We need a new front for our flush lighting panelboards, the ones let into corridor and shop walls. It's a cover with a lockable door over the breakers. Plan on 20,000 a year in this size, with other heights to follow at the same width, and aim for a factory cost of about $45. The box is fixed: 508 x 813 mm, 1.5 mm sheet, flanges 19 mm wide turned in all round. Plasterers leave it anywhere from flush to 6 mm deep, so cover at least 15 mm of wall beyond it on every side. Stay within 55 mm behind the face and 5 mm in front of it.

One electrician has to hang it and then have both hands free, so 12 kg at most, and nothing loose that could drop into a live panel. No hinge barrels or fixing screws on show, and a locked front mustn't come off the wall. The door hinges on the right, opens at least 90 degrees, leaves a clear 200 x 540 mm for the breakers and shuts level with the surround within 0.8 mm. It should open with one finger (30 N at most) and latch with a push. One key fits every front we sell, two per front, and it comes out locked or unlocked.

People will lean on the open door and tug at the locked handle: allow 50 N for each. It's an indoor Type 1 enclosure at up to 600 V. Door and surround must be earthed, and with the door open a 12.5 mm ball mustn't get through the front into the wiring space at the sides. The door needs the trade's latch cutout, 28.83 x 79.25 mm, so service can swap latches, and a place inside for our 140 x 127 mm circuit card.

---

**Getting hold of a flange I can't reach**

The box decides the layout. Its side flanges lie 235 to 254 mm from the centreline. Screws through the face into them would show, and anyone could undo them with the door locked. So the screws go under the door. A door wide enough to uncover the flanges would reach about 250 mm from the centre, and its concealed hinge pin, which needs 29.5 mm outside the opening, would land beyond the edge of the trim. I keep the door at 337 x 623 mm and bridge the distance with levers.

The trim is 546 x 851 mm, so it covers 19 mm beyond the box all round. That leaves 4 mm over the required 15 for squaring it up.

Each of four clamps is a steel channel bar on an M6 screw 162 mm from the centreline, inside the opening's edge at 170.5. The screw slides 18 mm in a slot. Inward, the bar's tip is at 232 mm and passes the flange; outward, it is at 250 mm, behind it. Tightening rocks the bar on its heel. With 2 N m from a hand screwdriver the screw pulls 2000 / (0.2 x 6) = 1670 N. The arms are 20 and 103 mm, so the nose presses with 1670 x 20 / 103 = 324 N. The nose waits 9.1 mm behind the trim's back. A box set 6 mm deep puts the flange's rear at 7.5 mm, so it still slips in.

Screw and heel both bear on a 2.5 mm hat-section seat, welded through the rail to the trim. The rail's thin sheet then sees only the difference between the two forces, though it acts out at the nose. A spring holds the bar back and a push nut keeps the screw captive. A small angle low on the trim's back stands on the edge of the bottom flange and carries the weight. Once the upper clamps are slid out the front can't tip forward, and the fitter's hands are free.

**Sheet and frame**

Trim and door are both 1.9 mm steel and both lie on the same rail faces, which brings them level. Together they weigh 6.8 kg. A 3 mm plate without a frame would weigh 10.8 kg before any hinge, and the door would still have nothing to shut against. So I weld 1.2 mm rails behind the opening. The side rails' lips leave 220 mm clear and the end rails 604 mm. The end rails bridge the side rails' corner tabs and tie the frame together.

The cost target settles how the door is made: it is parted from the middle of the trim. Cutting it separately would scrap a 341 x 627 mm piece, about 3.2 kg of steel per front. The 2 mm gap is just over one sheet thickness, which a punch can cut. Both come off a turret punch, because a blanking die this large would have to be bought again for every height.

**A hinge behind the trim**

A pin straight behind the gap fails. The door's front corner, 12.3 mm ahead of the pin, would swing sideways into the trim within about 10 degrees, as there are only 2 mm. I put the pin 200 mm from the centreline, behind the trim, and carry the door on two cranked leaves of 3 mm S235 that reach round the trim's edge. They clear it by about 1 mm, thanks to a 1 mm relief in the trim at each hinge.

The leaf's leg stops against the edge of the fixed leaf at 101 degrees, 29 mm from the pin. I size this for 60 N on the door's edge: 60 x 368 = 22 N m, or about 380 N at each stop. In a leaf 50 mm wide that is 11,000 / 75 = 147 MPa.

The leaves need slots through the hinge rail, which would open the wiring space. A guard joggled out of the rail closes most of each, leaving a 15 mm slot for the leaf's neck.

**One finger to open, a push to shut**

A key-turned cam alone would be cheapest, but it needs the key every time and doesn't catch on a push. I use a sprung bolt in a self-contained latch that snaps into the standard cutout. The zinc handle lies in a pocket, 2.5 mm proud of the door. Pulled at the top, it tilts 26 degrees; a finger cast on its back rises 10.8 mm along a 28 degree ramp in the bolt and draws it 10.8 x tan 28° = 5.7 mm. The bolt reaches 3.5 mm past the rail wall's near face, so it comes about 2 mm clear.

The bolt spring has 0.7 mm wire, six active coils and 18 mm free length, which gives 2.0 N/mm: 9 N at rest and 20 N drawn. With friction I estimate 17 N at the handle's edge, and 12 to 24 N over the likely range. The bolt is acetal so that it can run dry. A window in it lets it retreat as the door slams, without moving the handle.

Paint and the bolt's play can use up the 0.5 mm allowed ahead of it in the latch hole, so the tip has a 0.8 mm lead-in.

The lock sits in the handle. Five wafers hold the plug; a quarter turn swings a steel cam into the housing's wall, and the handle can't tilt. A 50 N tug puts 50 x 32.5 / 16 = 102 N on the cam. Two pairs of wafer grooves let the key out in both positions. Because all fronts share one key, it can be blanked with its cuts already in it.

**Making and buying**

Seats, bars and hinge leaves run at 40,000 to 80,000 a year, which pays for progressive dies. Rails are pierced and sheared in dies and bent on a brake, and end rails are common to every height. The housing is glass-filled nylon, moulded with its catches, tunnel and stops in one piece. Handle and plug are die cast, which forms the lock bore and wafer slots without machining. I buy the clamp screws, push nuts, hinge clips, earthing hardware and the vinyl pouch for card and keys.

**Order of assembly**

Earth studs are clinched into the hinge rail. Rails, trim rest, seats and fixed leaves are welded to the trim, and the door leaves to the door; a fixture sets the leaves by their bores. Both weldments are powder coated with the earthing faces masked. Then come the clamps, the door (hooked in wide open, then pinned), its earth lead and the lug for the lead from the box. The latch is built on the bench and snapped in from the front. Pouch, card and keys go in last.

**Check against the brief**

- Cover beyond the box: met, 19 mm.
- Box flush to 6 mm deep: met for reach.
- Depth: met, 49 mm behind the face and 2.5 mm in front.
- Mass: met, about 10.6 kg painted.
- Hands free: met once the upper clamps are slid out. Until then one hand must steady the front, because the open door tips it forward.
- Nothing loose: met for the clamps and at the earth stud for the lead from the box. With a ring terminal on that lead, the stud's nut and washer would have to come off to connect it and could short live parts if dropped. So the nut stays on and holds down a factory-fitted box lug, which clamps the lead's bare end with a captive screw.
- No barrels or fixing screws on show: met, the pins lie behind the trim and the screws behind the door.
- Locked front stays on: not shown. The bars reach 15 mm behind the flanges, but the rails that carry them may yield, as described below.
- Opening angle and window: met, 101 degrees and 220 x 604 mm.
- Level within 0.8 mm: missed. Pushed home it is level, but 0.85 mm of play at the bolt lets the free edge stand about 1 mm proud. Less play would risk the bolt not entering, so before release the bolt's front face needs a shallow taper that its spring wedges against the latch hole's edge, drawing the door home. Taper and hole have to be worked out together, and the handle's pull checked again, as must the bolt's hold, because a tug on the locked door can push a tapered bolt back. The model doesn't yet have this taper.
- Pull under 30 N: met by calculation without the taper, 24 N at most; to be tested. Latching with a push: to be tested.
- One key, two supplied, removable both ways: met, with one wafer code, two keys in the pouch and grooves for both positions.
- 50 N on the open door: to be tested. The leaves may see about 190 MPa at sharp corners, and I expect the trim to start yielding at around 56 N, so the margin is thin and short of my own 60 N. So the trim has to be stiffened around the fixed leaves and the stresses worked out again before release.
- 50 N on the locked handle: to be tested, mainly for the housing, its catches and the tapered bolt.
- 12.5 mm ball: about 11 mm is the largest that should pass; to be tested.
- Type 1: to be tested. Above and below each hinge leaf a slit 3 mm wide opens into the wiring space, and so do the trim's two 3.6 mm holes. If they fail, the slits need covers and the holes plugs.
- 600 V: not shown. The distances from rails, leaves and bars to live parts have to be worked out from the panel's drawing, which I still need.
- Earthing: provided for door and trim; continuity to be tested.
- Latch cutout and card: met, 28.83 x 79.25 mm, and a pouch 143 mm wide inside for the 140 mm card.
- $45: not costed; that must be done before tooling is ordered. The door cut from the trim, shared end rails, one-piece housing and common key all serve it.

The clamps also need an early trial. On a recessed box I estimate local stresses near 240 MPa beside the seats' outer welds and at the corner tabs' roots. My most pessimistic figure has a rail yield below 100 N at the nose, against the 324 N I ask for. So thicker rails, or seats that spread the load wider, have to be drawn and the stresses worked out again before release.

design.py (build123d, millimetres) builds the pieces and their assembly, and ends with product, the parts list, where each made piece names the folder of its shop programs. Part 1 of 2:

FILE: design.py
"""Flush panelboard front: trim, door on concealed hinges, keyed slam latch and concealed clamps."""
from math import acos, asin, atan2, cos, degrees, hypot, pi, radians, sin, tan

from build123d import *


# Trim and door. Sizes ending in _Y are depths behind their front face.
TRIM_W, TRIM_H, SHEET = 546, 851, 1.9  # 14 gauge
DOOR_W, DOOR_H, DOOR_R, GAP = 337, 623, 10, 2
OPENING_W, OPENING_H, OPENING_R = DOOR_W + 2 * GAP, DOOR_H + 2 * GAP, DOOR_R + GAP
HOLE_D, HOLE_PITCH, HOLE_Z = 3.6, 63.5, 384.5
HINGE_PITCH, HINGE_L, RELIEF = 424, 82, 1
CUTOUT_W, CUTOUT_H = 28.83, 79.25  # the 1.135 x 3.120 in cutout for panelboard latches
BOX_H, BOX_FLANGE, BOX_SHEET = 813, 19, 1.5  # the 20 x 32 in box

# Rails and trim rest
RAIL_T, RAIL_X, RAIL_Z, RAIL_DEPTH = 1.2, 115, 302, 37  # 18 gauge
RAIL_W, WAIST_W, CORNER_W, LIP, LIP_ANGLE = 105, 68, 40, 7, 45
END_FACE_L, END_RAIL_W, END_RAIL_DEPTH, ARM_L, ARM_DEPTH, END_NOTCH, RAIL_GAP = 278, 26, 43, 100, 26, 4, 0.5
RAIL_L, WALL_L, END_RAIL_L = 2 * (RAIL_Z + END_RAIL_W), 2 * (RAIL_Z - RAIL_GAP), 2 * (RAIL_X + RAIL_W)
CORNER_X, RELIEF_X, RAIL_Y = END_FACE_L / 2 + RAIL_GAP + CORNER_W / 2, OPENING_W / 2 + RELIEF, SHEET + RAIL_T
LEAF_WINDOW_W, LEAF_WINDOW_L, GUARD_L, GUARD_H, NECK_SLOT = 48, 71, 67, 3.5, 15
STRIKE_W, STRIKE_H, STRIKE_PLAY = 11, 27, 0.5
REST_L, REST_LEG = 50, 22

# Hinges: a fixture sets the leaves by their bores from the edges of door and opening
PIN_X, PIN_Y, PIN_D, PIN_PLAY, PIN_HEAD_D, PIN_HEAD_H, PIN_TIP, PIN_POINT = 200, 12.3, 6, 0.15, 10, 2, 4, 1
CLIP_BORE, CLIP_D, CLIP_T, CLIP_PLAY, CLIP_GROOVE = 5, 11, 0.7, 0.4, 0.75  # DIN 6799
LEAF_T, CURL_R, CURL_ANGLE, KNUCKLE_L, KNUCKLE_PLAY = 3, PIN_D / 2 + PIN_PLAY, 270, 56, 1
KNUCKLE_R, CURL_MID = CURL_R + LEAF_T, CURL_R + LEAF_T / 2
FIXED_LEAF_T, FIXED_LEAF_H, FIXED_LEAF_W = 1.5, 18, RAIL_X + RAIL_W - RELIEF_X
FIXED_LEAF_L = KNUCKLE_L + KNUCKLE_PLAY + 2 * FIXED_LEAF_T
DOOR_LEAF_L, DOOR_LEAF_W, FOOT_L, FOOT_W, NECK_X, NECK_R, LEG_L, LEG_LEAN = 50, 71, 68, 32, 33.5, 22, 35, 8
DOOR_NEWTONS = 60  # on the open door's edge, against the stop

# Clamps: levers that slide out behind the side flanges of the 20 in box
CLAMP_PITCH, SCREW_X, CLAMP_SLIDE, SLOT_W, HEAD_SLOT_W = 555, 162, 18, 6.6, 13
SCREW_D, SCREW_PITCH, SCREW_L, SCREW_HEAD_D, SCREW_HEAD_H = 6, 1, 20, 12, 4.6
SEAT_L, SEAT_W, SEAT_H, SEAT_T, CROWN_W = 100, 48, 12.5, 2.5, 23
SLOT_X, SEAT_X, SCREW_Y = SCREW_X - CLAMP_SLIDE / 2, RAIL_X + RAIL_W - SEAT_L / 2, RAIL_Y + SEAT_H - SEAT_T
BAR_L, BAR_W, BAR_T, BAR_Y, BAR_TAIL, BAR_NECK, COLLAR_H = 112, 35, 3, 24, 24, 10, 2
HEEL_L, NOSE_L, NOSE_Y, LEAD_L, LEAD_H = 4, 15, 11, 5, 2.5
SCREW_TORQUE = 2000  # N mm, from a hand screwdriver
PUSH_NUT_D, PUSH_NUT_T = 13, 0.3
CLAMP_SPRING = dict(wire=0.8, outer=10, fitted_length=BAR_Y - RAIL_Y - SEAT_H)

# Earthing: plated M5 clinch studs and a screw; each ring terminal lies flat on bare steel under a washer
STUD_D, STUD_PITCH, STUD_L, WASHER_T, NUT_FLATS, NUT_H, NUT_COLLAR = 5, 0.8, 12, 1, 8, 4.7, 1.5
SEMS_L, SEMS_HEAD_D, SEMS_HEAD_H, SEMS_WASHERS = 6, 9.5, 3.7, 2.2
RING_D, RING_BORE, RING_T, RING_L, CRIMP_D, CRIMP_L = 10, 5.3, 0.8, 15, 5, 7
BOX_LUG_L, BOX_LUG_H, BOX_LUG_T, LUG_MOUTH_W, LUG_MOUTH_H = 22, 9, 1.5, 6, 5  # for the lead from the box
LEAF_EARTH_Y, LEAF_EARTH_Z, LEAD_RISE, STUD_X, STUD_SPACING = 18, -12, 15, 175, 200

# Latch housing
LATCH_X, FLANGE_W, FLANGE_H, FLANGE_T, FLANGE_R = -98.5, 37, 103, 2.5, 2
POCKET_W, POCKET_H, CORNER_R, EDGE_R = 24.8, 65.2, 0.8, 0.6
FLOOR_Y, WALL, DRAFT = 21, 2, 0.5
BODY_W, BODY_H, BODY_Y = 28.3, 78.6, FLOOR_Y + WALL
CHAMBER_Z, CHAMBER_H = 35.9, 3.6  # room for the catches to bend
CATCH_W, CATCH_L, CATCH_SLIT, CATCH_Y, BARB, BARB_L = 12, 15, 1.5, SHEET + 0.35, 1.1, 4
STOP_W, STOP_L, REST_RIB_Z, HEEL_RIB_PITCH = 1.6, 2.6, 13, 14
THRUST_W, THRUST_GAP = 5, 0.1

# Handle
HANDLE_W, HANDLE_TOP, HANDLE_HEEL, HANDLE_T = 24.2, 15.5, -31, 3.5
HANDLE_Y = HANDLE_T - FLANGE_T
PIVOT_Y, PIVOT_Z, PIVOT_D, PIVOT_L, PIVOT_BORE, SWING = 2.8, -17, 3, 28.2, 3.2, 26
KNURL_D, KNURL_L, PIVOT_SEAT = 3.2, 1.8, 3.18  # the knurl's crests rise to 3.45; it is drawn smooth
EAR_W, EAR_D, FINGER_X, FINGER_Y, FINGER_Z, FINGER_D, CAST_DRAFT = 3, 7, -3, 26.3, -22, 5, 1.5

# Bolt: acetal, so that it runs dry. The bevel's angle is taken from the door's way
BOLT_W, BOLT_T, BOLT_TIP, BOLT_END, BEVEL, BEVEL_ANGLE, RAMP, BOLT_PLAY = 24, 9, -20, 6, 4.8, 30, 28, 0.35
BOLT_LEAD_IN, CORE_HOLE_X, CORE_HOLE_Z = 0.8, -4.5, 8.8
BOLT_SPRING_X, BOLT_SPRING_Z, BOLT_SLOT_W, PEG_D, PEG_L, TUNNEL_END = -1.5, -10.4, 7, 4.4, 5, 12.2
CORE_W, CORE_L, CORE_PITCH, CORE_X, CORE_Z = 2.5, 5, 7.3, 2.7, -5.2
BOLT_SPRING = dict(wire=0.7, outer=6.5, fitted_length=TUNNEL_END - BOLT_SPRING_X)

# Lock
LOCK_Z, COUNTERBORE_D, FACE_D, FACE_FLATS, FACE_T = -1, 21.4, 20, 16, 2
KEYWAY_W, KEYWAY_H, WARD_W, WARD_H, DIMPLE_D, DIMPLE_H = 2.5, 8.6, 0.8, 1.4, 5.5, 1.2
FACE_Y = FACE_T - FLANGE_T
BARREL_D, BARREL_Y, BORE_D, GROOVE_W, GROOVE_R = 21.4, 15.7, 14.4, 6.2, 8.4
PLUG_D, KEYWAY_Y, TAIL, TAIL_STAKE_D, TAIL_STAKE_H = 14.1, 14.8, 5, 8, 0.8
CAM_Y, CAM_T, CAM_D, CAM_W, CAM_R, CAM_PLAY = 16, 3, 16.4, 7, 15, 0.5
WAFER_T, WAFER_W, WAFER_R, WAFER_PITCH, WAFER_THROW, WAFER_PLAY = 1, 5.4, 6.8, 2.5, 1.5, 0.25
WINDOW_W, WINDOW_FOOT, LUG_W, LUG_H, LUG_TOP, WELL, WELL_TOP = 2.3, -5.6, 1.8, 1.5, -2.2, 2, 3.5
KEY_CODE, KEY_CUTS = "BCBAB", {"A": 3.7, "B": 3.1, "C": 2.5}  # heights above the lock's axis
KEY_DROP = 0.15  # the wafers press the key this far down, onto the keyway's floor
KEY_T, BLADE_H, BOW_D, BOW_X, BOW_HOLE_D, SHOULDER_H = 2, 8, 22, -14, 4.5, 11
CUT_W, KEY_GROOVE_W, KEY_GROOVE_H, BLADE_L, KEY_POINT = 1.6, 2.5, 0.8, 17, 3.3
WAFER_YS = [1 + i * WAFER_PITCH for i in range(len(KEY_CODE))]
WELL_X = (WAFER_W + WELL) / 2
WAFER_SPRING = dict(wire=0.2, outer=1.6, fitted_length=WELL_TOP - LUG_TOP + WAFER_THROW)

# Circuit directory; the keys are shipped in its pouch
CARD_W, CARD_H, CARD_T, CARD_Z = 140, 127, 0.3, 45
POUCH_W, POUCH_H, POUCH_T, FILM, KEY_XS = 144, 120, 3.1, 0.3, (-40, 20)


def swung(y, z):
    """Where a point of the handle lies when the handle is pulled."""
    point = Vector(0, y - PIVOT_Y, z - PIVOT_Z).rotate(Axis.X, SWING)
    return point + Vector(0, PIVOT_Y, PIVOT_Z)


# Travels and stops
FINGER_RISE = swung(FINGER_Y, FINGER_Z).Z - FINGER_Z
BOLT_STROKE, BOLT_TRAVEL = FINGER_RISE * tan(radians(RAMP)), TUNNEL_END - BOLT_END
BOLT_Y, BOLT_Z = BODY_Y + BOLT_PLAY + BOLT_T / 2, FINGER_Z + FINGER_RISE / 2
STRIKE_Y = BOLT_Y - BOLT_T / 2 - STRIKE_PLAY + STRIKE_W / 2
EDGE_X, EDGE_Y = PIN_X - RELIEF_X, PIN_Y - RAIL_Y - FIXED_LEAF_T  # the fixed leaf's edge stops the door leaf
EYE_AT, COLLAR_AT = EDGE_X - FIXED_LEAF_W / 2, BAR_TAIL - BAR_L / 2  # from the middle of each channel
DOOR_SWING = LEG_LEAN + degrees(atan2(EDGE_Y, EDGE_X) + acos(KNUCKLE_R / hypot(EDGE_X, EDGE_Y)))
HEEL_Y, HEEL_ARM, NOSE_ARM = RAIL_Y + SEAT_T, BAR_TAIL - HEEL_L, BAR_L - HEEL_L - LEAD_L
BAR_TILT = degrees(atan2(NOSE_Y - SHEET - BOX_SHEET, NOSE_ARM))
SCREW_TURN = 360 / SCREW_PITCH * (HEEL_ARM - SCREW_HEAD_D / 2) * tan(radians(BAR_TILT))
CLAMP_NEWTONS = SCREW_TORQUE / (0.2 * SCREW_D) * HEEL_ARM / NOSE_ARM
KEY_REACH = BLADE_L - KEY_POINT - BOW_X  # a key lies in the pouch on its bow and its point
KEY_LEAN = degrees(asin(BOW_D / 2 / hypot(KEY_REACH, BLADE_H / 2)) - atan2(BLADE_H / 2, KEY_REACH))


def step(point, length, angle):
    return point[0] + length * cos(radians(angle)), point[1] + length * sin(radians(angle))


def angle_line(width, depth, t):
    return [(width, t / 2), (t / 2, t / 2), (t / 2, depth)]


def channel_line(width, edge, t):
    x = (width - t) / 2
    return [(x, edge), (x, t / 2), (-x, t / 2), (-x, edge)]


def hat_line(width, crown, height, t):
    half = [(width / 2, t / 2), ((crown - t) / 2, t / 2), ((crown - t) / 2, height - t / 2)]
    return half + [(-x, y) for x, y in half[::-1]]


# Middle lines of the bent sections
RAIL_LINE = angle_line(RAIL_W, RAIL_DEPTH, RAIL_T)
RAIL_LINE.append(step(RAIL_LINE[-1], LIP, 90 + LIP_ANGLE))
GUARD_LINE = [(-RAIL_T, RAIL_T / 2), (0, RAIL_T / 2), (GUARD_H, RAIL_T / 2 + GUARD_H),
              (LEAF_WINDOW_W - NECK_SLOT, RAIL_T / 2 + GUARD_H)]
END_RAIL_LINE = angle_line(END_RAIL_W, END_RAIL_DEPTH, RAIL_T)
REST_LINE = angle_line(REST_LEG, REST_LEG, SHEET)
FIXED_LEAF_LINE = channel_line(FIXED_LEAF_L, FIXED_LEAF_H, FIXED_LEAF_T)
SEAT_LINE = hat_line(SEAT_W, CROWN_W, SEAT_H, SEAT_T)
BAR_LINE = channel_line(BAR_W, HEEL_Y - BAR_Y, BAR_T)
FOOT_MID, LEG_ROOT = SHEET + LEAF_T / 2 - PIN_Y, step((0, 0), CURL_MID, 180 - LEG_LEAN)
LEG_END = step(LEG_ROOT, LEG_L, 90 - LEG_LEAN)
DOOR_LEAF_LINE = [(-DOOR_LEAF_W, FOOT_MID), (-NECK_X, FOOT_MID), (-NECK_X, LEG_END[1]), LEG_END, LEG_ROOT]
DOOR_LEAF_RADII = [1.5 * LEAF_T, NECK_R, 1.5 * LEAF_T]

# What is cut off the sides of a clamp bar between heel and nose: along the bar from its tip, and up from the heel
NOSE_CUT, NECK_CUT = NOSE_Y - HEEL_Y, BAR_Y + BAR_T - BAR_NECK - HEEL_Y
BAR_CUT = [(BAR_L - HEEL_L, -1), (BAR_L - HEEL_L, 0), (NOSE_L + NECK_CUT - NOSE_CUT, NECK_CUT), (NOSE_L, NOSE_CUT),
           (LEAD_L, NOSE_CUT), (0, NOSE_CUT + LEAD_H), (-BAR_T, NOSE_CUT + LEAD_H), (-BAR_T, -1)]


def front(y, x=0, z=0):
    """A sketch plane at depth y that faces the user; negative amounts extrude rearward."""
    return Plane((x, y, z), x_dir=(1, 0, 0), z_dir=(0, -1, 0))


def side(x, y=0, z=0):
    """A sketch plane that faces right; its x is the depth."""
    return Plane((x, y, z), x_dir=(0, 1, 0), z_dir=(1, 0, 0))


def extrude_drafted(builder, amount, angle, mode=Mode.ADD):
    """Extrudes the last sketch with its sides leaning in by the draft angle."""
    plane = builder.pending_face_planes[0]
    for prism in extrude(amount=amount, mode=Mode.PRIVATE).solids():
        sides = prism.faces() - prism.faces().filter_by(plane)
        add(prism.draft(sides, plane, angle if amount > 0 else -angle), mode=mode)


def bent_strip(line, t, length, radii=None):
    """Sheet bent along a middle line, with an inside radius of one thickness unless that line's radii are given."""
    with BuildPart() as strip:
        with BuildSketch():
            with BuildLine():
                FilletPolyline(line, radius=radii or 1.5 * t)
            trace(line_width=t)
        extrude(amount=length / 2, both=True)
    return strip.part


def make_trim():
    with BuildPart() as trim:
        with BuildSketch(front(0)):
            Rectangle(TRIM_W, TRIM_H)
            RectangleRounded(OPENING_W, OPENING_H, OPENING_R, mode=Mode.SUBTRACT)
            with Locations((OPENING_W / 2, 0)), GridLocations(0, HINGE_PITCH, 1, 2):
                Rectangle(2 * RELIEF, HINGE_L, mode=Mode.SUBTRACT)
            with Locations((0, HOLE_Z)), GridLocations(HOLE_PITCH, 0, 2, 1):
                Circle(HOLE_D / 2, mode=Mode.SUBTRACT)
        extrude(amount=-SHEET)
    return trim.part


def make_door():
    with BuildPart() as door:
        with BuildSketch(front(0)):
            RectangleRounded(DOOR_W, DOOR_H, DOOR_R)
            with Locations((LATCH_X, 0)):
                Rectangle(CUTOUT_W, CUTOUT_H, mode=Mode.SUBTRACT)
        extrude(amount=-SHEET)
    return door.part


def side_rail(waist):
    """Door stop, wall and sloping lip. The face is wide under seats and hinges, and a tab backs each corner of the gap."""
    with BuildPart() as rail:
        add(bent_strip(RAIL_LINE, RAIL_T, WALL_L))
        with BuildSketch(front(0, CORNER_X - RAIL_X)):
            Rectangle(CORNER_W, RAIL_L)
        extrude(amount=-RAIL_T)
        with BuildSketch(front(0, WAIST_W)):
            Rectangle(RAIL_W, waist, align=(Align.MIN, Align.CENTER))
        with BuildSketch(front(0, SLOT_X - RAIL_X)), GridLocations(0, CLAMP_PITCH, 1, 2):
            SlotCenterToCenter(CLAMP_SLIDE, HEAD_SLOT_W)
        extrude(amount=-RAIL_T, mode=Mode.SUBTRACT)
    return rail.part


def make_latch_rail():
    with BuildPart() as rail:
        add(side_rail(CLAMP_PITCH - SEAT_W))
        with BuildSketch(side(0, STRIKE_Y - SHEET, -BOLT_Z)):  # the rail is fitted end for end
            Rectangle(STRIKE_W, STRIKE_H)
        extrude(amount=RAIL_T, mode=Mode.SUBTRACT)
    return rail.part


def make_hinge_rail():
    """A guard is joggled back behind each door leaf's foot; the leaf's neck half fills the slot that remains."""
    with BuildPart() as rail:
        add(side_rail(HINGE_PITCH - HINGE_L))
        with BuildSketch(front(0, RELIEF_X - RAIL_X)), GridLocations(0, HINGE_PITCH, 1, 2):
            Rectangle(LEAF_WINDOW_W + RAIL_T, LEAF_WINDOW_L, align=(Align.MAX, Align.CENTER))
            Rectangle(GAP + RELIEF, HINGE_L, align=(Align.MAX, Align.CENTER))
        with BuildSketch(front(0, STUD_X - RAIL_X)), GridLocations(0, STUD_SPACING, 1, 2):
            Circle(STUD_D / 2)
        extrude(amount=-RAIL_T, mode=Mode.SUBTRACT)
        with Locations([(RELIEF_X - LEAF_WINDOW_W - RAIL_X, 0, end * HINGE_PITCH / 2) for end in (1, -1)]):
            add(bent_strip(GUARD_LINE, RAIL_T, GUARD_L))
    return rail.part


def make_end_rail():
    """Its web bridges the side rails' tabs and ties both sides of the frame together."""
    with BuildPart() as rail:
        add(bent_strip(END_RAIL_LINE, RAIL_T, END_RAIL_L))
        with BuildSketch(front(0)), GridLocations(0, 2 * CORNER_X, 1, 2):
            Rectangle(END_RAIL_W, CORNER_W + 2 * RAIL_GAP, align=(Align.MIN, Align.CENTER))
        extrude(amount=-END_NOTCH, mode=Mode.SUBTRACT)
        with BuildSketch(front(ARM_DEPTH)), GridLocations(0, END_RAIL_L - ARM_L, 1, 2):
            Rectangle(END_RAIL_W, ARM_L)
        extrude(amount=-END_RAIL_DEPTH, mode=Mode.SUBTRACT)
    return rail.part


def make_trim_rest():
    return bent_strip(REST_LINE, SHEET, REST_L)


def make_fixed_leaf():
    """A channel: its sides carry the pin and spread the stop's moment over the rail."""
    with BuildPart() as leaf:
        add(bent_strip(FIXED_LEAF_LINE, FIXED_LEAF_T, FIXED_LEAF_W))
        with BuildSketch(side(0, PIN_Y - RAIL_Y, EYE_AT)):
            Circle(CURL_R)
        extrude(amount=FIXED_LEAF_L, both=True, mode=Mode.SUBTRACT)
    return leaf.part


def make_door_leaf():
    leg = Rot(0, 0, -LEG_LEAN)
    with BuildPart() as leaf:
        add(bent_strip(DOOR_LEAF_LINE, LEAF_T, DOOR_LEAF_L, DOOR_LEAF_RADII))
        with BuildSketch(front(FOOT_MID, FOOT_W / 2 - DOOR_LEAF_W)):
            Rectangle(FOOT_W, FOOT_L)
        extrude(amount=LEAF_T / 2, both=True)
        with BuildSketch(leg * front(0, -CURL_MID).location):
            Rectangle(LEAF_T, KNUCKLE_L)
        revolve(axis=Axis.Z, revolution_arc=CURL_ANGLE)
        with BuildSketch(leg * side(-CURL_MID, LEAF_EARTH_Y, LEAF_EARTH_Z).location):
            Circle(STUD_D / 2)  # tapped M5
        extrude(amount=LEAF_T, both=True, mode=Mode.SUBTRACT)
    return leaf.part


def make_hinge_pin():
    with BuildPart() as pin:
        with BuildSketch():
            Circle(PIN_HEAD_D / 2)
        extrude(amount=PIN_HEAD_H)
        fillet(pin.edges().sort_by(Axis.Z)[-1], 0.5)
        with BuildSketch():
            Circle(PIN_D / 2)
        extrude(amount=-FIXED_LEAF_L - PIN_TIP)
        chamfer(pin.edges().sort_by(Axis.Z)[0], PIN_POINT)
        with Locations((0, 0, -FIXED_LEAF_L - CLIP_PLAY - CLIP_GROOVE)):
            add(tube(PIN_D, (PIN_D - CLIP_BORE) / 2, CLIP_GROOVE), mode=Mode.SUBTRACT)
    return pin.part


def make_hinge_clip():
    with BuildPart() as clip:
        add(tube(CLIP_D, (CLIP_D - CLIP_BORE) / 2, CLIP_T))
        Box(CLIP_D, 0.82 * CLIP_BORE, CLIP_D, align=(Align.MIN, Align.CENTER, Align.CENTER), mode=Mode.SUBTRACT)
    return clip.part


def make_clamp_seat():
    """A hat section that takes the pull of the screw and the push of the bar's heel off the rail."""
    with BuildPart() as seat:
        add(bent_strip(SEAT_LINE, SEAT_T, SEAT_L))
        with BuildSketch(front(SEAT_H, 0, SLOT_X - SEAT_X)):
            SlotCenterToCenter(CLAMP_SLIDE, SLOT_W, rotation=90)
        extrude(amount=SEAT_T, mode=Mode.SUBTRACT)
    return seat.part


def make_clamp_bar():
    """A channel astride the seat: its heel rocks on the seat's flanges, its nose bears behind the box's flange."""
    with BuildPart() as bar:
        add(bent_strip(BAR_LINE, BAR_T, BAR_L))
        with BuildSketch(side(0, HEEL_Y - BAR_Y, BAR_L / 2)):
            Polygon(*[(up, -along) for along, up in BAR_CUT], align=None)
        extrude(amount=BAR_W, both=True, mode=Mode.SUBTRACT)
        with BuildSketch(front(BAR_T, 0, COLLAR_AT)):
            Circle((SCREW_D + BAR_T) / 2)
        extrude(amount=-COLLAR_H)
        with BuildSketch(front(0, 0, COLLAR_AT)):
            Circle(SCREW_D / 2)  # tapped M6
        extrude(amount=-BAR_T - COLLAR_H, mode=Mode.SUBTRACT)
    return bar.part

def pan_screw(d, length, head_d, head_h):
    with BuildPart() as screw:
        with BuildSketch():
            Circle(head_d / 2)
        extrude(amount=head_h)
        fillet(screw.edges().sort_by(Axis.Z)[-1], head_h / 2)
        with BuildSketch(Plane.XY.offset(head_h)), PolarLocations(0, 2, angular_range=180):
            Rectangle(d, 1.2)
        extrude(amount=-3, mode=Mode.SUBTRACT)
        with BuildSketch():
            Circle(d / 2)
        extrude(amount=-length)
    return screw.part


def make_clamp_screw():
    return pan_screw(SCREW_D, SCREW_L, SCREW_HEAD_D, SCREW_HEAD_H)


def make_earth_screw():
    with BuildPart() as screw:
        Cylinder(RING_D / 2, SEMS_WASHERS, align=(Align.CENTER, Align.CENTER, Align.MIN))
        add(Pos(0, 0, SEMS_WASHERS) * pan_screw(STUD_D, SEMS_L, SEMS_HEAD_D, SEMS_HEAD_H))
    return screw.part

def tube(outer, wall, length):
    with BuildPart() as ring:
        with BuildSketch():
            Circle(outer / 2)
            Circle(outer / 2 - wall, mode=Mode.SUBTRACT)
        extrude(amount=length)
    return ring.part


def make_spring(wire, outer, fitted_length):
    return tube(outer, wire, fitted_length)


def make_push_nut():
    return tube(PUSH_NUT_D, (PUSH_NUT_D - SCREW_D) / 2, PUSH_NUT_T)


def pointed_pin(d, length):
    with BuildPart() as pin:
        Cylinder(d / 2, length, align=(Align.CENTER, Align.CENTER, Align.MIN))
        chamfer(pin.edges().sort_by(Axis.Z)[-1], d / 10)
    return pin.part


def make_pivot_pin():
    """Pressed in flush on the bench; once the latch is in the door, the cutout's edges trap its ends."""
    with BuildPart() as pin:
        add(pointed_pin(PIVOT_D, PIVOT_L))
        Cylinder(KNURL_D / 2, KNURL_L, align=(Align.CENTER, Align.CENTER, Align.MIN))
    return pin.part


def make_earth_stud():
    return pointed_pin(STUD_D, STUD_L)


def make_earth_washer():
    return tube(RING_D, (RING_D - RING_BORE) / 2, WASHER_T)


def make_earth_nut():
    with BuildPart() as nut:
        with BuildSketch():
            RegularPolygon(NUT_FLATS / 2, 6, major_radius=False)
        extrude(amount=NUT_H)
        with BuildSketch(Plane.XY.offset(NUT_H)):
            Circle(0.45 * NUT_FLATS)
        extrude(amount=NUT_COLLAR)
        Hole(STUD_D / 2)
    return nut.part


def make_ring_terminal():
    with BuildPart() as terminal:
        with BuildSketch():
            Circle(RING_D / 2)
            Rectangle(CRIMP_D / 2, RING_L, align=(Align.CENTER, Align.MAX))
            Circle(RING_BORE / 2, mode=Mode.SUBTRACT)
        extrude(amount=RING_T)
        with BuildSketch(front(-RING_L, 0, (CRIMP_D + RING_T) / 2)):
            Circle(CRIMP_D / 2)
        extrude(amount=-CRIMP_L)
    return terminal.part


def make_box_lug():
    """Clamps the bare end of the lead from the box; its screw is captive, and the stud's nut stays on."""
    with BuildPart() as lug:
        with BuildSketch(), Locations((0, RING_D / 2)):
            Rectangle(RING_D, BOX_LUG_L, align=(Align.CENTER, Align.MAX))
        extrude(amount=BOX_LUG_T)
        with BuildSketch():
            Circle(RING_BORE / 2)
        extrude(amount=BOX_LUG_T, mode=Mode.SUBTRACT)
        with BuildSketch(front(RING_D / 2 - BOX_LUG_L)):
            Rectangle(RING_D, BOX_LUG_H, align=(Align.CENTER, Align.MIN))
            with Locations((0, BOX_LUG_T)):
                Rectangle(LUG_MOUTH_W, LUG_MOUTH_H, align=(Align.CENTER, Align.MIN), mode=Mode.SUBTRACT)
        extrude(amount=-RING_D)
        add(Pos(0, RING_D - BOX_LUG_L, BOX_LUG_H) * pan_screw(STUD_D, SEMS_L, SEMS_HEAD_D, SEMS_HEAD_H))
    return lug.part


def housing_pocket():
    """The handle's room, with the slot through which its finger reaches the bolt."""
    with BuildPart() as pocket:
        with BuildSketch(front(-FLANGE_T)):
            RectangleRounded(POCKET_W, POCKET_H, CORNER_R)
        extrude_drafted(pocket, -FLANGE_T - FLOOR_Y, DRAFT)
        fillet(pocket.edges().group_by(Axis.Y)[-1], WALL / 4)
        with BuildSketch(front(FLOOR_Y, FINGER_X, BOLT_Z)):
            SlotCenterToCenter(FINGER_RISE, FINGER_D + 1.5, rotation=90)
        extrude_drafted(pocket, FLOOR_Y - BOLT_Y, DRAFT)
        # A low rib takes the bolt spring's side thrust at the pivot, and keeps the handle's edge off the wall
        with BuildSketch(front(FACE_Y, -HANDLE_W / 2 - THRUST_GAP, PIVOT_Z)):
            Rectangle(WALL, THRUST_W, align=(Align.MAX, Align.CENTER))
        extrude_drafted(pocket, FACE_Y - FLOOR_Y, -DRAFT, Mode.SUBTRACT)
    return pocket.part


def housing_chambers():
    with BuildPart() as chambers:
        with BuildSketch(front(BODY_Y)), GridLocations(0, 2 * CHAMBER_Z, 1, 2):
            RectangleRounded(POCKET_W, CHAMBER_H, CORNER_R)
        extrude_drafted(chambers, BODY_Y, DRAFT)
    return chambers.part


def housing_tunnel():
    """The bolt's guide, with a peg for the spring on its end wall."""
    with BuildPart() as tunnel:
        with BuildSketch(side(-BODY_W / 2, BOLT_Y, BOLT_Z)):
            Rectangle(BOLT_T + 2 * BOLT_PLAY, BOLT_W + 2 * BOLT_PLAY)
        extrude_drafted(tunnel, BODY_W / 2 + TUNNEL_END, DRAFT)
        with BuildSketch(side(TUNNEL_END, BOLT_Y, BOLT_SPRING_Z)):
            Circle(PEG_D / 2)
        extrude_drafted(tunnel, -PEG_L, 5, Mode.SUBTRACT)
    return tunnel.part


def make_latch_housing():
    with BuildPart() as housing:
        with BuildSketch(front(0)):
            SlotOverall(FLANGE_H, FLANGE_W, rotation=90)
        extrude_drafted(housing, FLANGE_T, 3)
        fillet(housing.edges().group_by(Axis.Y)[0], FLANGE_R)
        with BuildSketch(front(0)):
            RectangleRounded(BODY_W, BODY_H, WALL)
        extrude_drafted(housing, -BODY_Y, DRAFT)
        # A catch in each end wall, rooted at the rear; its barb bears behind the door
        for end in (1, -1):
            with BuildSketch(Plane.XY.offset(end * CHAMBER_Z)):
                Rectangle(CATCH_W + 2 * CATCH_SLIT, CATCH_Y + CATCH_L, align=(Align.CENTER, Align.MIN))
                with Locations((0, CATCH_Y)):
                    Rectangle(CATCH_W, CATCH_L, align=(Align.CENTER, Align.MIN), mode=Mode.SUBTRACT)
            extrude(amount=end * 2 * WALL, mode=Mode.SUBTRACT)
            with BuildSketch(side(0, CATCH_Y, end * BODY_H / 2)):
                Polygon(*[(0, -end * BARB), (2 * BARB_L, -end * BARB), (0, end * BARB)][::end], align=None)
            extrude(amount=CATCH_W / 2, both=True)
        with BuildSketch(front(BODY_Y, 0, BOLT_Z)):
            Rectangle(BODY_W - 2 * BODY_Y * tan(radians(DRAFT)), BOLT_W + 2 * (BOLT_PLAY + WALL))
        extrude_drafted(housing, -(BOLT_T + 2 * BOLT_PLAY + WALL), DRAFT)
        for hollow in (housing_pocket(), housing_chambers(), housing_tunnel()):
            add(hollow, mode=Mode.SUBTRACT)
        # Ribs stop the handle: at rest under its top, pulled under its heel
        with BuildSketch(front(FLOOR_Y, 0, REST_RIB_Z)), GridLocations(POCKET_W - STOP_L + 0.5, 0, 2, 1):
            Rectangle(STOP_L, STOP_W)
        extrude_drafted(housing, FLOOR_Y - HANDLE_Y, DRAFT)
        with BuildSketch(front(FLOOR_Y, 0, HANDLE_HEEL)), GridLocations(HEEL_RIB_PITCH, 0, 2, 1):
            Rectangle(STOP_W, STOP_L + 1)
        extrude_drafted(housing, FLOOR_Y - swung(HANDLE_Y, HANDLE_HEEL).Y, DRAFT)
        with BuildSketch(side(0, CAM_Y + CAM_T / 2, LOCK_Z - CAM_W / 2 - 2 * CAM_PLAY)):  # the cam locks in here
            Rectangle(CAM_T + 2 * CAM_PLAY, 2 * CAM_W, align=(Align.CENTER, Align.MIN))
        extrude(amount=BODY_W, mode=Mode.SUBTRACT)
        for d, way in ((PIVOT_SEAT, 1), (PIVOT_D, -1)):
            with BuildSketch(side(0, PIVOT_Y, PIVOT_Z)):
                Circle(d / 2)
            extrude(amount=way * BODY_W, mode=Mode.SUBTRACT)
    return housing.part


def handle_bore():
    """The plug's bore, with a pair of wafer grooves for each key position."""
    with BuildPart() as bore:
        with BuildSketch(front(-FLANGE_T, 0, LOCK_Z)):
            Circle(COUNTERBORE_D / 2)
        extrude_drafted(bore, -FACE_T, 4)
        fillet(bore.edges().sort_by(Axis.Y)[-1], CORNER_R / 2)
        with BuildSketch(front(FACE_Y, 0, LOCK_Z)):
            Rectangle(GROOVE_W, BARREL_D)
            Rectangle(BARREL_D, GROOVE_W)
            Circle(GROOVE_R, mode=Mode.INTERSECT)
        extrude_drafted(bore, FACE_Y - BARREL_Y, DRAFT)
        with BuildSketch(front(FACE_Y, 0, LOCK_Z)):
            Circle(BORE_D / 2)
        extrude_drafted(bore, FACE_Y - BARREL_Y, DRAFT)
    return bore.part


def make_handle(drilled=True):
    with BuildPart() as handle:
        with BuildSketch(front(HANDLE_Y, 0, HANDLE_HEEL)):
            RectangleRounded(HANDLE_W, HANDLE_TOP - HANDLE_HEEL, 1, align=(Align.CENTER, Align.MIN))
        extrude_drafted(handle, HANDLE_T, CAST_DRAFT)
        fillet(handle.edges().group_by(Axis.Y)[0], EDGE_R)
        with BuildSketch(front(HANDLE_Y, 0, PIVOT_Z)), GridLocations(HANDLE_W - EAR_W, 0, 2, 1):
            Rectangle(EAR_W, EAR_D)
        extrude_drafted(handle, HANDLE_Y - PIVOT_Y - EAR_D / 2, CAST_DRAFT)
        fillet(handle.edges().group_by(Axis.Y)[-1].filter_by(Axis.X), PIVOT_D)
        with BuildSketch(front(FINGER_Y + FINGER_D / 2, FINGER_X, FINGER_Z)):  # the finger that draws the bolt
            Circle(FINGER_D / 2)
        extrude_drafted(handle, FINGER_Y + FINGER_D / 2 - HANDLE_Y, -CAST_DRAFT)
        fillet(handle.edges().sort_by(Axis.Y)[-1], FINGER_D / 2 - 0.1)
        with BuildSketch(front(HANDLE_Y, 0, LOCK_Z)):
            Circle(BARREL_D / 2)
        extrude_drafted(handle, HANDLE_Y - CAM_Y - CAM_T, CAST_DRAFT)
        back = handle.faces().filter_by(Axis.Y).sort_by(Axis.Y)[1]
        fillet(back.inner_wires().edges(), CORNER_R)
        with BuildSketch(front(BARREL_Y, 0, LOCK_Z)):  # leaves a ridge that limits the cam to a quarter turn
            Circle(CAM_D / 2 + CAM_PLAY)
            with Locations((-CAM_W / 2, -CAM_W / 2)):
                Rectangle(CAM_R, CAM_R, align=Align.MIN)
        extrude(amount=BARREL_Y - CAM_Y - CAM_T, mode=Mode.SUBTRACT)
        add(handle_bore(), mode=Mode.SUBTRACT)
        if drilled:
            with BuildSketch(side(0, PIVOT_Y, PIVOT_Z)):
                Circle(PIVOT_BORE / 2)
            extrude(amount=HANDLE_W, both=True, mode=Mode.SUBTRACT)
    return handle.part


def make_bolt():
    low, high, left = -FINGER_RISE / 2, FINGER_RISE / 2, FINGER_X - BOLT_TRAVEL - BOLT_PLAY
    with BuildPart() as bolt:
        with BuildSketch(front(-BOLT_T / 2, BOLT_TIP)):
            RectangleRounded(BOLT_END - BOLT_TIP, BOLT_W, EDGE_R, align=(Align.MIN, Align.CENTER))
        extrude_drafted(bolt, -BOLT_T, DRAFT)
        with BuildSketch(front(-BOLT_T / 2)):
            # The window's slant is the ramp; its foot lets the door slam with the handle at rest
            Polygon((FINGER_X, low), (FINGER_X - BOLT_STROKE, high), (left, high), (left, low), align=None)
            offset(amount=FINGER_D / 2 + 0.1)
            with Locations((FINGER_X - BOLT_TRAVEL / 2 - BOLT_PLAY, low - BOLT_PLAY)):
                SlotCenterToCenter(BOLT_TRAVEL, FINGER_D + BOLT_PLAY)
            with Locations((BOLT_SPRING_X, BOLT_SPRING_Z - BOLT_Z)):
                RectangleRounded(BOLT_W, BOLT_SLOT_W, CORNER_R / 2, align=(Align.MIN, Align.CENTER))
        extrude_drafted(bolt, -BOLT_T, -DRAFT, Mode.SUBTRACT)
        with BuildSketch(front(BOLT_T / 2)):  # cored out to even walls, which leaves the bevel on four ribs
            with Locations((BOLT_TIP, 0)), GridLocations(0, CORE_PITCH, 1, 3):
                RectangleRounded(2 * CORE_L, CORE_L, CORNER_R)
            with Locations((CORE_X, CORE_Z)):
                RectangleRounded(CORE_W, BOLT_T, CORNER_R)
            with Locations((CORE_HOLE_X, CORE_HOLE_Z)):
                Circle(CORE_W / 2)
        extrude_drafted(bolt, BOLT_T - CORE_W, DRAFT, Mode.SUBTRACT)
        with BuildSketch(), Locations((BOLT_TIP, BOLT_T / 2)):
            Polygon((0, 0), (0, -BEVEL / tan(radians(BEVEL_ANGLE))), (BEVEL, 0), align=None)
        with BuildSketch(), Locations((BOLT_TIP, -BOLT_T / 2)):  # leads the tip in behind the latch hole's painted edge
            Polygon((0, 0), (BOLT_LEAD_IN, 0), (0, BOLT_LEAD_IN), align=None)
        extrude(amount=BOLT_W, both=True, mode=Mode.SUBTRACT)
    return bolt.part


def wafer_places():
    """The wafers' slots; their springs lie right and left in turn."""
    return [Pos(0, y) * Rot(0, 0, 180 * i) for i, y in enumerate(WAFER_YS)]


def plug_keyway():
    with BuildPart() as keyway:
        with BuildSketch(front(-FLANGE_T)):
            RectangleRounded(KEYWAY_W, KEYWAY_H, CORNER_R / 2)
            with Locations((KEYWAY_W / 2, 0)):
                RectangleRounded(2 * WARD_W, WARD_H, CORNER_R / 2, mode=Mode.SUBTRACT)
        extrude_drafted(keyway, -FLANGE_T - KEYWAY_Y, DRAFT)
        with BuildSketch(front(-FLANGE_T)):
            Circle(DIMPLE_D / 2)
        extrude_drafted(keyway, -DIMPLE_H, 45)
    return keyway.part


def plug_slots():
    with BuildPart() as slots:
        with BuildSketch(Plane.XY.offset(-BORE_D / 2)), Locations(wafer_places()):
            Rectangle(WAFER_W + 2 * WAFER_PLAY, WAFER_T + 2 * WAFER_PLAY)
        extrude_drafted(slots, BORE_D, DRAFT)
        with BuildSketch(Plane.XY.offset(-BORE_D / 2)), Locations(wafer_places()), Locations((WELL_X, 0)):
            Rectangle(WELL, WELL)
        extrude_drafted(slots, BORE_D / 2 + WELL_TOP, DRAFT)
    return slots.part


def make_lock_plug(staked=True):
    with BuildPart() as plug:
        with BuildSketch(front(FACE_Y)):
            Circle(FACE_D / 2)
            Rectangle(FACE_FLATS, FACE_D, mode=Mode.INTERSECT)
        extrude_drafted(plug, FACE_T, CAST_DRAFT)
        fillet(plug.edges().group_by(Axis.Y)[0], EDGE_R)
        with BuildSketch(front(FACE_Y)):
            Circle(PLUG_D / 2)
        extrude_drafted(plug, FACE_Y - CAM_Y, DRAFT)
        with BuildSketch(front(CAM_Y)) as tail:
            RectangleRounded(TAIL, TAIL, CORNER_R)
        stock = 0 if staked else TAIL_STAKE_H * pi * TAIL_STAKE_D**2 / 4 / tail.sketch.area
        extrude_drafted(plug, -CAM_T - stock, 2 * DRAFT)
        if staked:
            with BuildSketch(front(CAM_Y + CAM_T)):
                Circle(TAIL_STAKE_D / 2)
            extrude(amount=-TAIL_STAKE_H)
        add(plug_keyway(), mode=Mode.SUBTRACT)
        add(plug_slots(), mode=Mode.SUBTRACT)
    return plug.part


def make_wafer(cut):
    with BuildPart() as wafer:
        with BuildSketch(front(0)):
            Circle(WAFER_R)
            Rectangle(WAFER_W, BORE_D, mode=Mode.INTERSECT)
            with Locations((WAFER_W / 2, LUG_TOP)):
                Rectangle(LUG_W, LUG_H, align=(Align.MIN, Align.MAX))
            with Locations((0, WINDOW_FOOT)):
                Rectangle(WINDOW_W, KEY_CUTS[cut] - WINDOW_FOOT, align=(Align.CENTER, Align.MIN), mode=Mode.SUBTRACT)
            fillet(vertices(), 0.2)
        extrude(amount=WAFER_T / 2, both=True)
    return wafer.part


def make_cam():
    with BuildPart() as cam:
        with BuildSketch(front(0)):
            Rectangle(CAM_W, 2 * CAM_R, align=(Align.CENTER, Align.MIN))
            Circle(CAM_R, mode=Mode.INTERSECT)
            Circle(CAM_D / 2)
            fillet(vertices().filter_by(lambda corner: corner.Y > 1), 1)
            RectangleRounded(TAIL + 0.2, TAIL + 0.2, CORNER_R, mode=Mode.SUBTRACT)
        extrude(amount=-CAM_T)
    return cam.part


def make_key():
    """With its shoulder (x = 0) on the plug's face, each cut lifts its wafer level with the plug."""
    with BuildPart() as key:
        with BuildSketch():
            Rectangle(BLADE_L, BLADE_H, align=(Align.MIN, Align.CENTER))
            chamfer(vertices().group_by(Axis.X)[-1], KEY_POINT)
            for y, cut in zip(WAFER_YS, KEY_CODE):
                with Locations((FLANGE_T + y, KEY_CUTS[cut] + KEY_DROP)):
                    Trapezoid(CUT_W + 2 * WAFER_THROW, WAFER_THROW, 45, rotation=180,
                              align=(Align.CENTER, Align.MAX), mode=Mode.SUBTRACT)
            Rectangle(-BOW_X, SHOULDER_H, align=(Align.MAX, Align.CENTER))
            with Locations((BOW_X, 0)):
                Circle(BOW_D / 2)
            with Locations((BOW_X - BOW_D / 4, 0)):
                Circle(BOW_HOLE_D / 2, mode=Mode.SUBTRACT)
        extrude(amount=KEY_T)
        with BuildSketch(Plane.XY.offset(KEY_T)), Locations((BLADE_L / 2, 0)):  # clears the keyway's ward
            SlotCenterToCenter(BLADE_L, KEY_GROOVE_W)
        extrude(amount=-KEY_GROOVE_H, mode=Mode.SUBTRACT)
    return key.part


def make_card():
    with BuildPart() as card:
        with BuildSketch(front(0)):
            RectangleRounded(CARD_W, CARD_H, 2, align=(Align.CENTER, Align.MIN))
        extrude(amount=-CARD_T)
    return card.part


def make_pouch():
    with BuildPart() as pouch:
        Box(POUCH_W, POUCH_T, POUCH_H, align=(Align.CENTER, Align.MIN, Align.MIN))
        offset(amount=-FILM, openings=pouch.faces().sort_by(Axis.Z)[-1])
    return pouch.part


if __name__ == "__main__":
    centre = Pos(0, 0, TRIM_H / 2)
    latch = centre * Pos(LATCH_X, 0, 0)
    lock = latch * Pos(0, 0, LOCK_Z)
    directory = centre * Pos(0, SHEET + FILM, CARD_Z)
    hinges = [centre * Pos(PIN_X, PIN_Y, z) for z in (HINGE_PITCH / 2, -HINGE_PITCH / 2)]
    clamps = [centre * Rot(0, turn, 0) * Pos(SCREW_X, 0, z)
              for turn in (0, 180) for z in (CLAMP_PITCH / 2, -CLAMP_PITCH / 2)]
    wafers = [lock * place * Pos(0, 0, -WAFER_THROW) for place in wafer_places()]
    forward, rearward, rightward = Rot(90, 0, 0), Rot(-90, 0, 0), Rot(0, 90, 0)
    brackets = [place * Pos(0, 0, KNUCKLE_PLAY / 2) for place in hinges]  # each knuckle stands on the lower side
    pins = [place * Rot(turn, 0, 0) * Pos(0, 0, FIXED_LEAF_L / 2) for place, turn in zip(brackets, (180, 0))]
    # The door's earth lead runs from the lower door leaf to the first stud; the second takes the lead from the box
    studs = [centre * Pos(STUD_X, RAIL_Y, end * STUD_SPACING / 2) * rearward * Rot(0, 0, 180) for end in (-1, 1)]
    leaf_earth = hinges[1] * Rot(0, 0, -LEG_LEAN) * Pos(-CURL_R, LEAF_EARTH_Y, LEAF_EARTH_Z)
    rings = [leaf_earth * rightward * Rot(0, 0, -90), studs[0]]
    washers = [studs[0] * Pos(0, 0, RING_T), studs[1] * Pos(0, 0, BOX_LUG_T)]
    lying = Pos(0, CARD_T + KEY_T, BOW_D / 2) * forward * Rot(0, 0, -KEY_LEAN) * Pos(-BOW_X)

    assembly = Compound(children=[
        centre * make_trim(),  # Trim
        centre * Rot(0, 180, 0) * Pos(RAIL_X, SHEET) * make_latch_rail(),  # Latch rail
        centre * Pos(RAIL_X, SHEET) * make_hinge_rail(),  # Hinge rail
        *[centre * Rot(0, turn, 0) * Pos(RAIL_Z, SHEET) * make_end_rail() for turn in (-90, 90)],  # End rail
        centre * Pos(0, SHEET, BOX_FLANGE - BOX_H / 2) * Rot(0, -90, 0) * make_trim_rest(),  # Trim rest
        *[place * Pos(-EYE_AT, RAIL_Y - PIN_Y) * rightward * make_fixed_leaf() for place in brackets],  # Fixed leaf
        *[place * make_door_leaf() for place in hinges],  # Door leaf
        *[place * make_hinge_pin() for place in pins],  # Hinge pin
        *[place * Pos(0, 0, -FIXED_LEAF_L - CLIP_PLAY - CLIP_T) * make_hinge_clip() for place in pins],  # Hinge clip
        centre * make_door(),  # Door
        *[place * Pos(SEAT_X - SCREW_X, RAIL_Y) * rightward * make_clamp_seat() for place in clamps],  # Clamp seat
        *[place * Pos(-COLLAR_AT, BAR_Y) * rightward * make_clamp_bar() for place in clamps],  # Clamp bar
        *[place * Pos(0, SCREW_Y) * forward * make_clamp_screw() for place in clamps],  # Clamp screw
        *[place * Pos(0, BAR_Y) * forward * make_spring(**CLAMP_SPRING) for place in clamps],  # Clamp spring
        *[place * Pos(0, BAR_Y + BAR_T + COLLAR_H) * rearward * make_push_nut() for place in clamps],  # Push nut
        *[place * Pos(0, 0, -RAIL_T) * make_earth_stud() for place in studs],  # Earth stud
        rings[0] * Pos(0, 0, RING_T) * make_earth_screw(),  # Earth screw
        *[place * make_ring_terminal() for place in rings],  # Ring terminal
        studs[1] * make_box_lug(),  # Box lug
        *[place * make_earth_washer() for place in washers],  # Earth washer
        *[place * Pos(0, 0, WASHER_T) * make_earth_nut() for place in washers],  # Earth nut
        latch * make_latch_housing(),  # Latch housing
        latch * make_handle(),  # Handle
        latch * Pos(PIVOT_L / 2, PIVOT_Y, PIVOT_Z) * Rot(0, -90, 0) * make_pivot_pin(),  # Pivot pin
        latch * Pos(0, BOLT_Y, BOLT_Z) * make_bolt(),  # Bolt
        latch * Pos(BOLT_SPRING_X, BOLT_Y, BOLT_SPRING_Z) * rightward * make_spring(**BOLT_SPRING),  # Bolt spring
        lock * make_lock_plug(),  # Lock plug
        lock * Pos(0, CAM_Y) * make_cam(),  # Cam
        *[place * make_wafer(cut) for place, cut in zip(wafers, KEY_CODE) if cut == "A"],  # Wafer A
        *[place * make_wafer(cut) for place, cut in zip(wafers, KEY_CODE) if cut == "B"],  # Wafer B
        *[place * make_wafer(cut) for place, cut in zip(wafers, KEY_CODE) if cut == "C"],  # Wafer C
        *[place * Pos(WELL_X, 0, LUG_TOP) * make_spring(**WAFER_SPRING) for place in wafers],  # Wafer spring
        directory * Pos(0, -FILM, -FILM) * make_pouch(),  # Pouch
        directory * make_card(),  # Card
        *[directory * Pos(x) * lying * make_key() for x in KEY_XS],  # Key
    ])

    def at(place, x=0, y=0, z=0):
        return list((place * Pos(x, y, z)).position)

    def put(copies, way, travel):
        return {"put": copies, "from": way, "travel": travel}

    def each(piece, count):
        return [f"{piece}-{n + 1}" for n in range(count)]

    def made(material, finish, *names, **more):
        return {name: {"folder": name.lower().replace(" ", "_"), "material": material, "finish": finish, **more}
                for name in names}

    RIGHT, LEFT, REAR, FRONT, UP, DOWN = [1, 0, 0], [-1, 0, 0], [0, 1, 0], [0, -1, 0], [0, 0, 1], [0, 0, -1]
    clamp_sets = list(zip((1, 2, 3, 4), clamps, (1, 1, -1, -1), 2 * ["Hinge rail-1"] + 2 * ["Latch rail-1"]))
    wafer_names = [f"Wafer {cut}-{KEY_CODE[:n].count(cut)}" for n, cut in enumerate(KEY_CODE, 1)]
    wafer_sets = list(zip((1, 2, 3, 4, 5), wafers, wafer_names))
    door_open = {"handle": SWING, "door": 90}

    product = {
        "name": "Flush panelboard front with keyed latch",
        "yearly": 20000,
        "pieces": {
            **made("steel DC01", "#8d928e paint", "Trim", "Door", "Latch rail", "Hinge rail", "End rail",
                   "Trim rest", "Fixed leaf"),
            **made("mild steel S235", "#8d928e paint", "Door leaf", "Clamp seat"),
            **made("mild steel S235", "zinc steel", "Clamp bar"),
            **made("cold-heading steel C10C", "zinc steel", "Hinge pin", "Pivot pin"),
            **made("steel DC01", "zinc steel", "Cam"),
            **made("spring steel", "steel", "Clamp spring", "Bolt spring"),
            **made("stainless steel 304", "stainless steel", "Wafer spring"),
            **made("PA6-GF30", "#303030 plastic", "Latch housing"),
            **made("acetal (POM)", "#303030 plastic", "Bolt"),
            **made("zinc", "nickel", "Handle"),
            **made("zinc", "nickel", "Lock plug", set=True),
            **made("brass C260", "brass", "Wafer A", "Wafer B", "Wafer C", "Key"),
            **made("card", "white card", "Card"),
            "Hinge clip": {"bought": "DIN6799 5"},
            "Clamp screw": {"bought": "ISO7045 M6x20"},
            "Push nut": {"bought": "push-on retaining clip for M6", "material": "spring steel", "finish": "blackened steel"},
            "Earth stud": {"bought": "STUD M5x12"},
            "Earth screw": {"bought": "pan screw M5 x 6 with captive spring and plain washers", "finish": "zinc steel",
                            "material": "cold-heading steel C10C",
                            "threads": [{"male": True, "d": STUD_D, "pitch": STUD_PITCH,
                                         "from": [0, 0, 0], "to": [0, 0, SEMS_WASHERS - SEMS_L]}]},
            "Earth washer": {"bought": "ISO7089 M5"},
            "Earth nut": {"bought": "ISO7040 M5"},
            "Ring terminal": {"bought": "crimp ring terminal M5, 4 mm2", "material": "copper", "finish": "tin"},
            "Box lug": {"bought": "box lug for M5 stud, 4 mm2, with captive screw", "material": "copper", "finish": "tin"},
            "Pouch": {"bought": "self-adhesive vinyl card pouch", "material": "PVC", "finish": "clear"},
        },
        "bodies": {
            "frame": ["Trim-1"],
            "door": ["Door-1", *each("Door leaf", 2), "Latch housing-1", "Pivot pin-1", "Bolt spring-1",
                     "Ring terminal-1", "Earth screw-1", "Pouch-1", "Card-1", *each("Key", 2)],
            "handle": ["Handle-1"],
            "bolt": ["Bolt-1"],
            "plug": ["Lock plug-1", "Cam-1", *each("Wafer spring", 5)],
            **{f"wafer {n}": [name] for n, _, name in wafer_sets},
            **{f"bar {n}": [f"Clamp bar-{n}", f"Clamp spring-{n}"] for n, *_ in clamp_sets},
            **{f"screw {n}": [f"Clamp screw-{n}", f"Push nut-{n}"] for n, *_ in clamp_sets},
        },
        "joins": [  # sheet is spot welded, the seats and fixed leaves through rail and trim together
            *[[name, "Trim-1", "weld"] for name in ["Latch rail-1", "Hinge rail-1", *each("End rail", 2), "Trim rest-1"]],
            *[[name, "Hinge rail-1", "weld"] for name in each("Fixed leaf", 2)],
            *[[f"Clamp seat-{n}", rail, "weld"] for n, _, _, rail in clamp_sets],
            *[[name, "Door-1", "weld"] for name in each("Door leaf", 2)],
            *[[name, "Hinge rail-1", "press"] for name in each("Earth stud", 2)],
            *[[f"Hinge clip-{n}", f"Hinge pin-{n}", "snap"] for n in (1, 2)],
            *[[f"Push nut-{n}", f"Clamp screw-{n}", "clamp"] for n, *_ in clamp_sets],
            ["Latch housing-1", "Door-1", "snap"],
            ["Pivot pin-1", "Latch housing-1", "press"],  # by its knurl
            ["Lock plug-1", "Cam-1", "stake"],
            ["Pouch-1", "Door-1", "glue"],  # by its adhesive back
            # card and keys stand in the pouch, whose walls keep them upright
            *[[name, "Pouch-1", "rests"] for name in ["Card-1", *each("Key", 2)]],
        ],
        "joints": [
            # the bolt holds the door shut; open, it swings freely
            {"name": "door", "type": "hinge", "on": "frame", "moves": "door", "at": at(hinges[0]), "axis": UP,
             "range": [0, DOOR_SWING], "after": {"handle": SWING}, "holds_by": ["Bolt-1", "Latch rail-1"]},
            {"name": "handle", "type": "hinge", "on": "door", "moves": "handle", "at": at(latch, 0, PIVOT_Y, PIVOT_Z),
             "axis": RIGHT, "range": [0, SWING]},
            {"name": "bolt", "type": "slide", "on": "door", "moves": "bolt", "at": at(latch, 0, BOLT_Y, BOLT_Z),
             "axis": RIGHT, "range": [0, BOLT_TRAVEL]},
            {"name": "lock", "type": "hinge", "on": "handle", "moves": "plug", "at": at(lock), "axis": REAR,
             "range": [0, 90], "after": {f"wafer {n}": WAFER_THROW for n, *_ in wafer_sets},
             "holds_by": [wafer_names[0], "Handle-1"]},
            *[{"name": f"wafer {n}", "type": "slide", "on": "plug", "moves": f"wafer {n}", "at": at(place), "axis": UP,
               "range": [0, 2 * WAFER_THROW]} for n, place, _ in wafer_sets],
            *[{"name": f"clamp {n}", "type": "turn-slide", "on": "frame", "moves": f"bar {n}",
               "at": at(place, -HEEL_ARM, SCREW_Y), "axis": [out, 0, 0], "about": [0, 0, -out],
               "range": {"slide": [-CLAMP_SLIDE, 0], "turn": [0, BAR_TILT]}, "after": door_open,
               "holds_by": [f"Clamp spring-{n}", f"Clamp seat-{n}"]} for n, place, out, _ in clamp_sets],
            *[{"name": f"screw {n}", "type": "screw", "on": f"bar {n}", "moves": f"screw {n}", "at": at(place, 0, BAR_Y),
               "axis": REAR, "pitch": SCREW_PITCH, "range": [0, SCREW_TURN],
               "after": {**door_open, f"clamp {n}.turn": BAR_TILT}} for n, place, *_ in clamp_sets],
        ],
        "stops": [
            {"joint": "door", "at": 0, "between": ["Door-1", "Latch rail-1"]},
            *[{"joint": "door", "at": DOOR_SWING, "between": [f"Door leaf-{n}", f"Fixed leaf-{n}"]} for n in (1, 2)],
            *[{"joint": f"screw {n}", "at": 0, "between": [f"Push nut-{n}", f"Clamp bar-{n}"]} for n, *_ in clamp_sets],
            {"joint": "bolt", "at": BOLT_TRAVEL, "between": ["Bolt-1", "Latch housing-1"]},
            *[{"joint": "handle", "at": end, "between": ["Handle-1", "Latch housing-1"]} for end in (0, SWING)],
            *[{"joint": "lock", "at": end, "between": ["Cam-1", "Handle-1"]} for end in (0, 90)],
            *[{"joint": f"wafer {n}", "at": end, "between": [name, "Handle-1"]}
              for n, _, name in wafer_sets for end in (0, 2 * WAFER_THROW)],
            *[{"joint": f"clamp {n}.slide", "at": end, "between": [f"Clamp screw-{n}", f"Clamp seat-{n}"]}
              for n, *_ in clamp_sets for end in (-CLAMP_SLIDE, 0)],
        ],
        "followers": [{"joint": "bolt", "between": ["Bolt-1", "Handle-1", "Latch rail-1"], "toward": -1}],
        "springs": [
            {"copy": "Bolt spring-1", "from": ["door", at(latch, TUNNEL_END, BOLT_Y, BOLT_SPRING_Z)],
             "to": ["bolt", at(latch, BOLT_SPRING_X, BOLT_Y, BOLT_SPRING_Z)]},
            *[{"copy": f"Wafer spring-{n}", "from": ["plug", at(place, WELL_X, 0, WELL_TOP + WAFER_THROW)],
               "to": [f"wafer {n}", at(place, WELL_X, 0, LUG_TOP)]} for n, place, _ in wafer_sets],
            *[{"copy": f"Clamp spring-{n}", "from": ["frame", at(place, 0, SCREW_Y + SEAT_T)],
               "to": [f"bar {n}", at(place, 0, BAR_Y)]} for n, place, *_ in clamp_sets],
        ],
        "cables": [{"d": 4, "finish": "green plastic",  # the door's earth lead arches over the fixed leaf, behind the trim
                    "through": [["door", at(rings[0], 0, -RING_L, (CRIMP_D + RING_T) / 2), UP],
                                ["door", at(rings[0], 0, LEAF_EARTH_Z - FIXED_LEAF_L / 2, LEAD_RISE), UP],
                                ["frame", at(rings[1], 0, -RING_L, (CRIMP_D + RING_T) / 2), UP]]}],
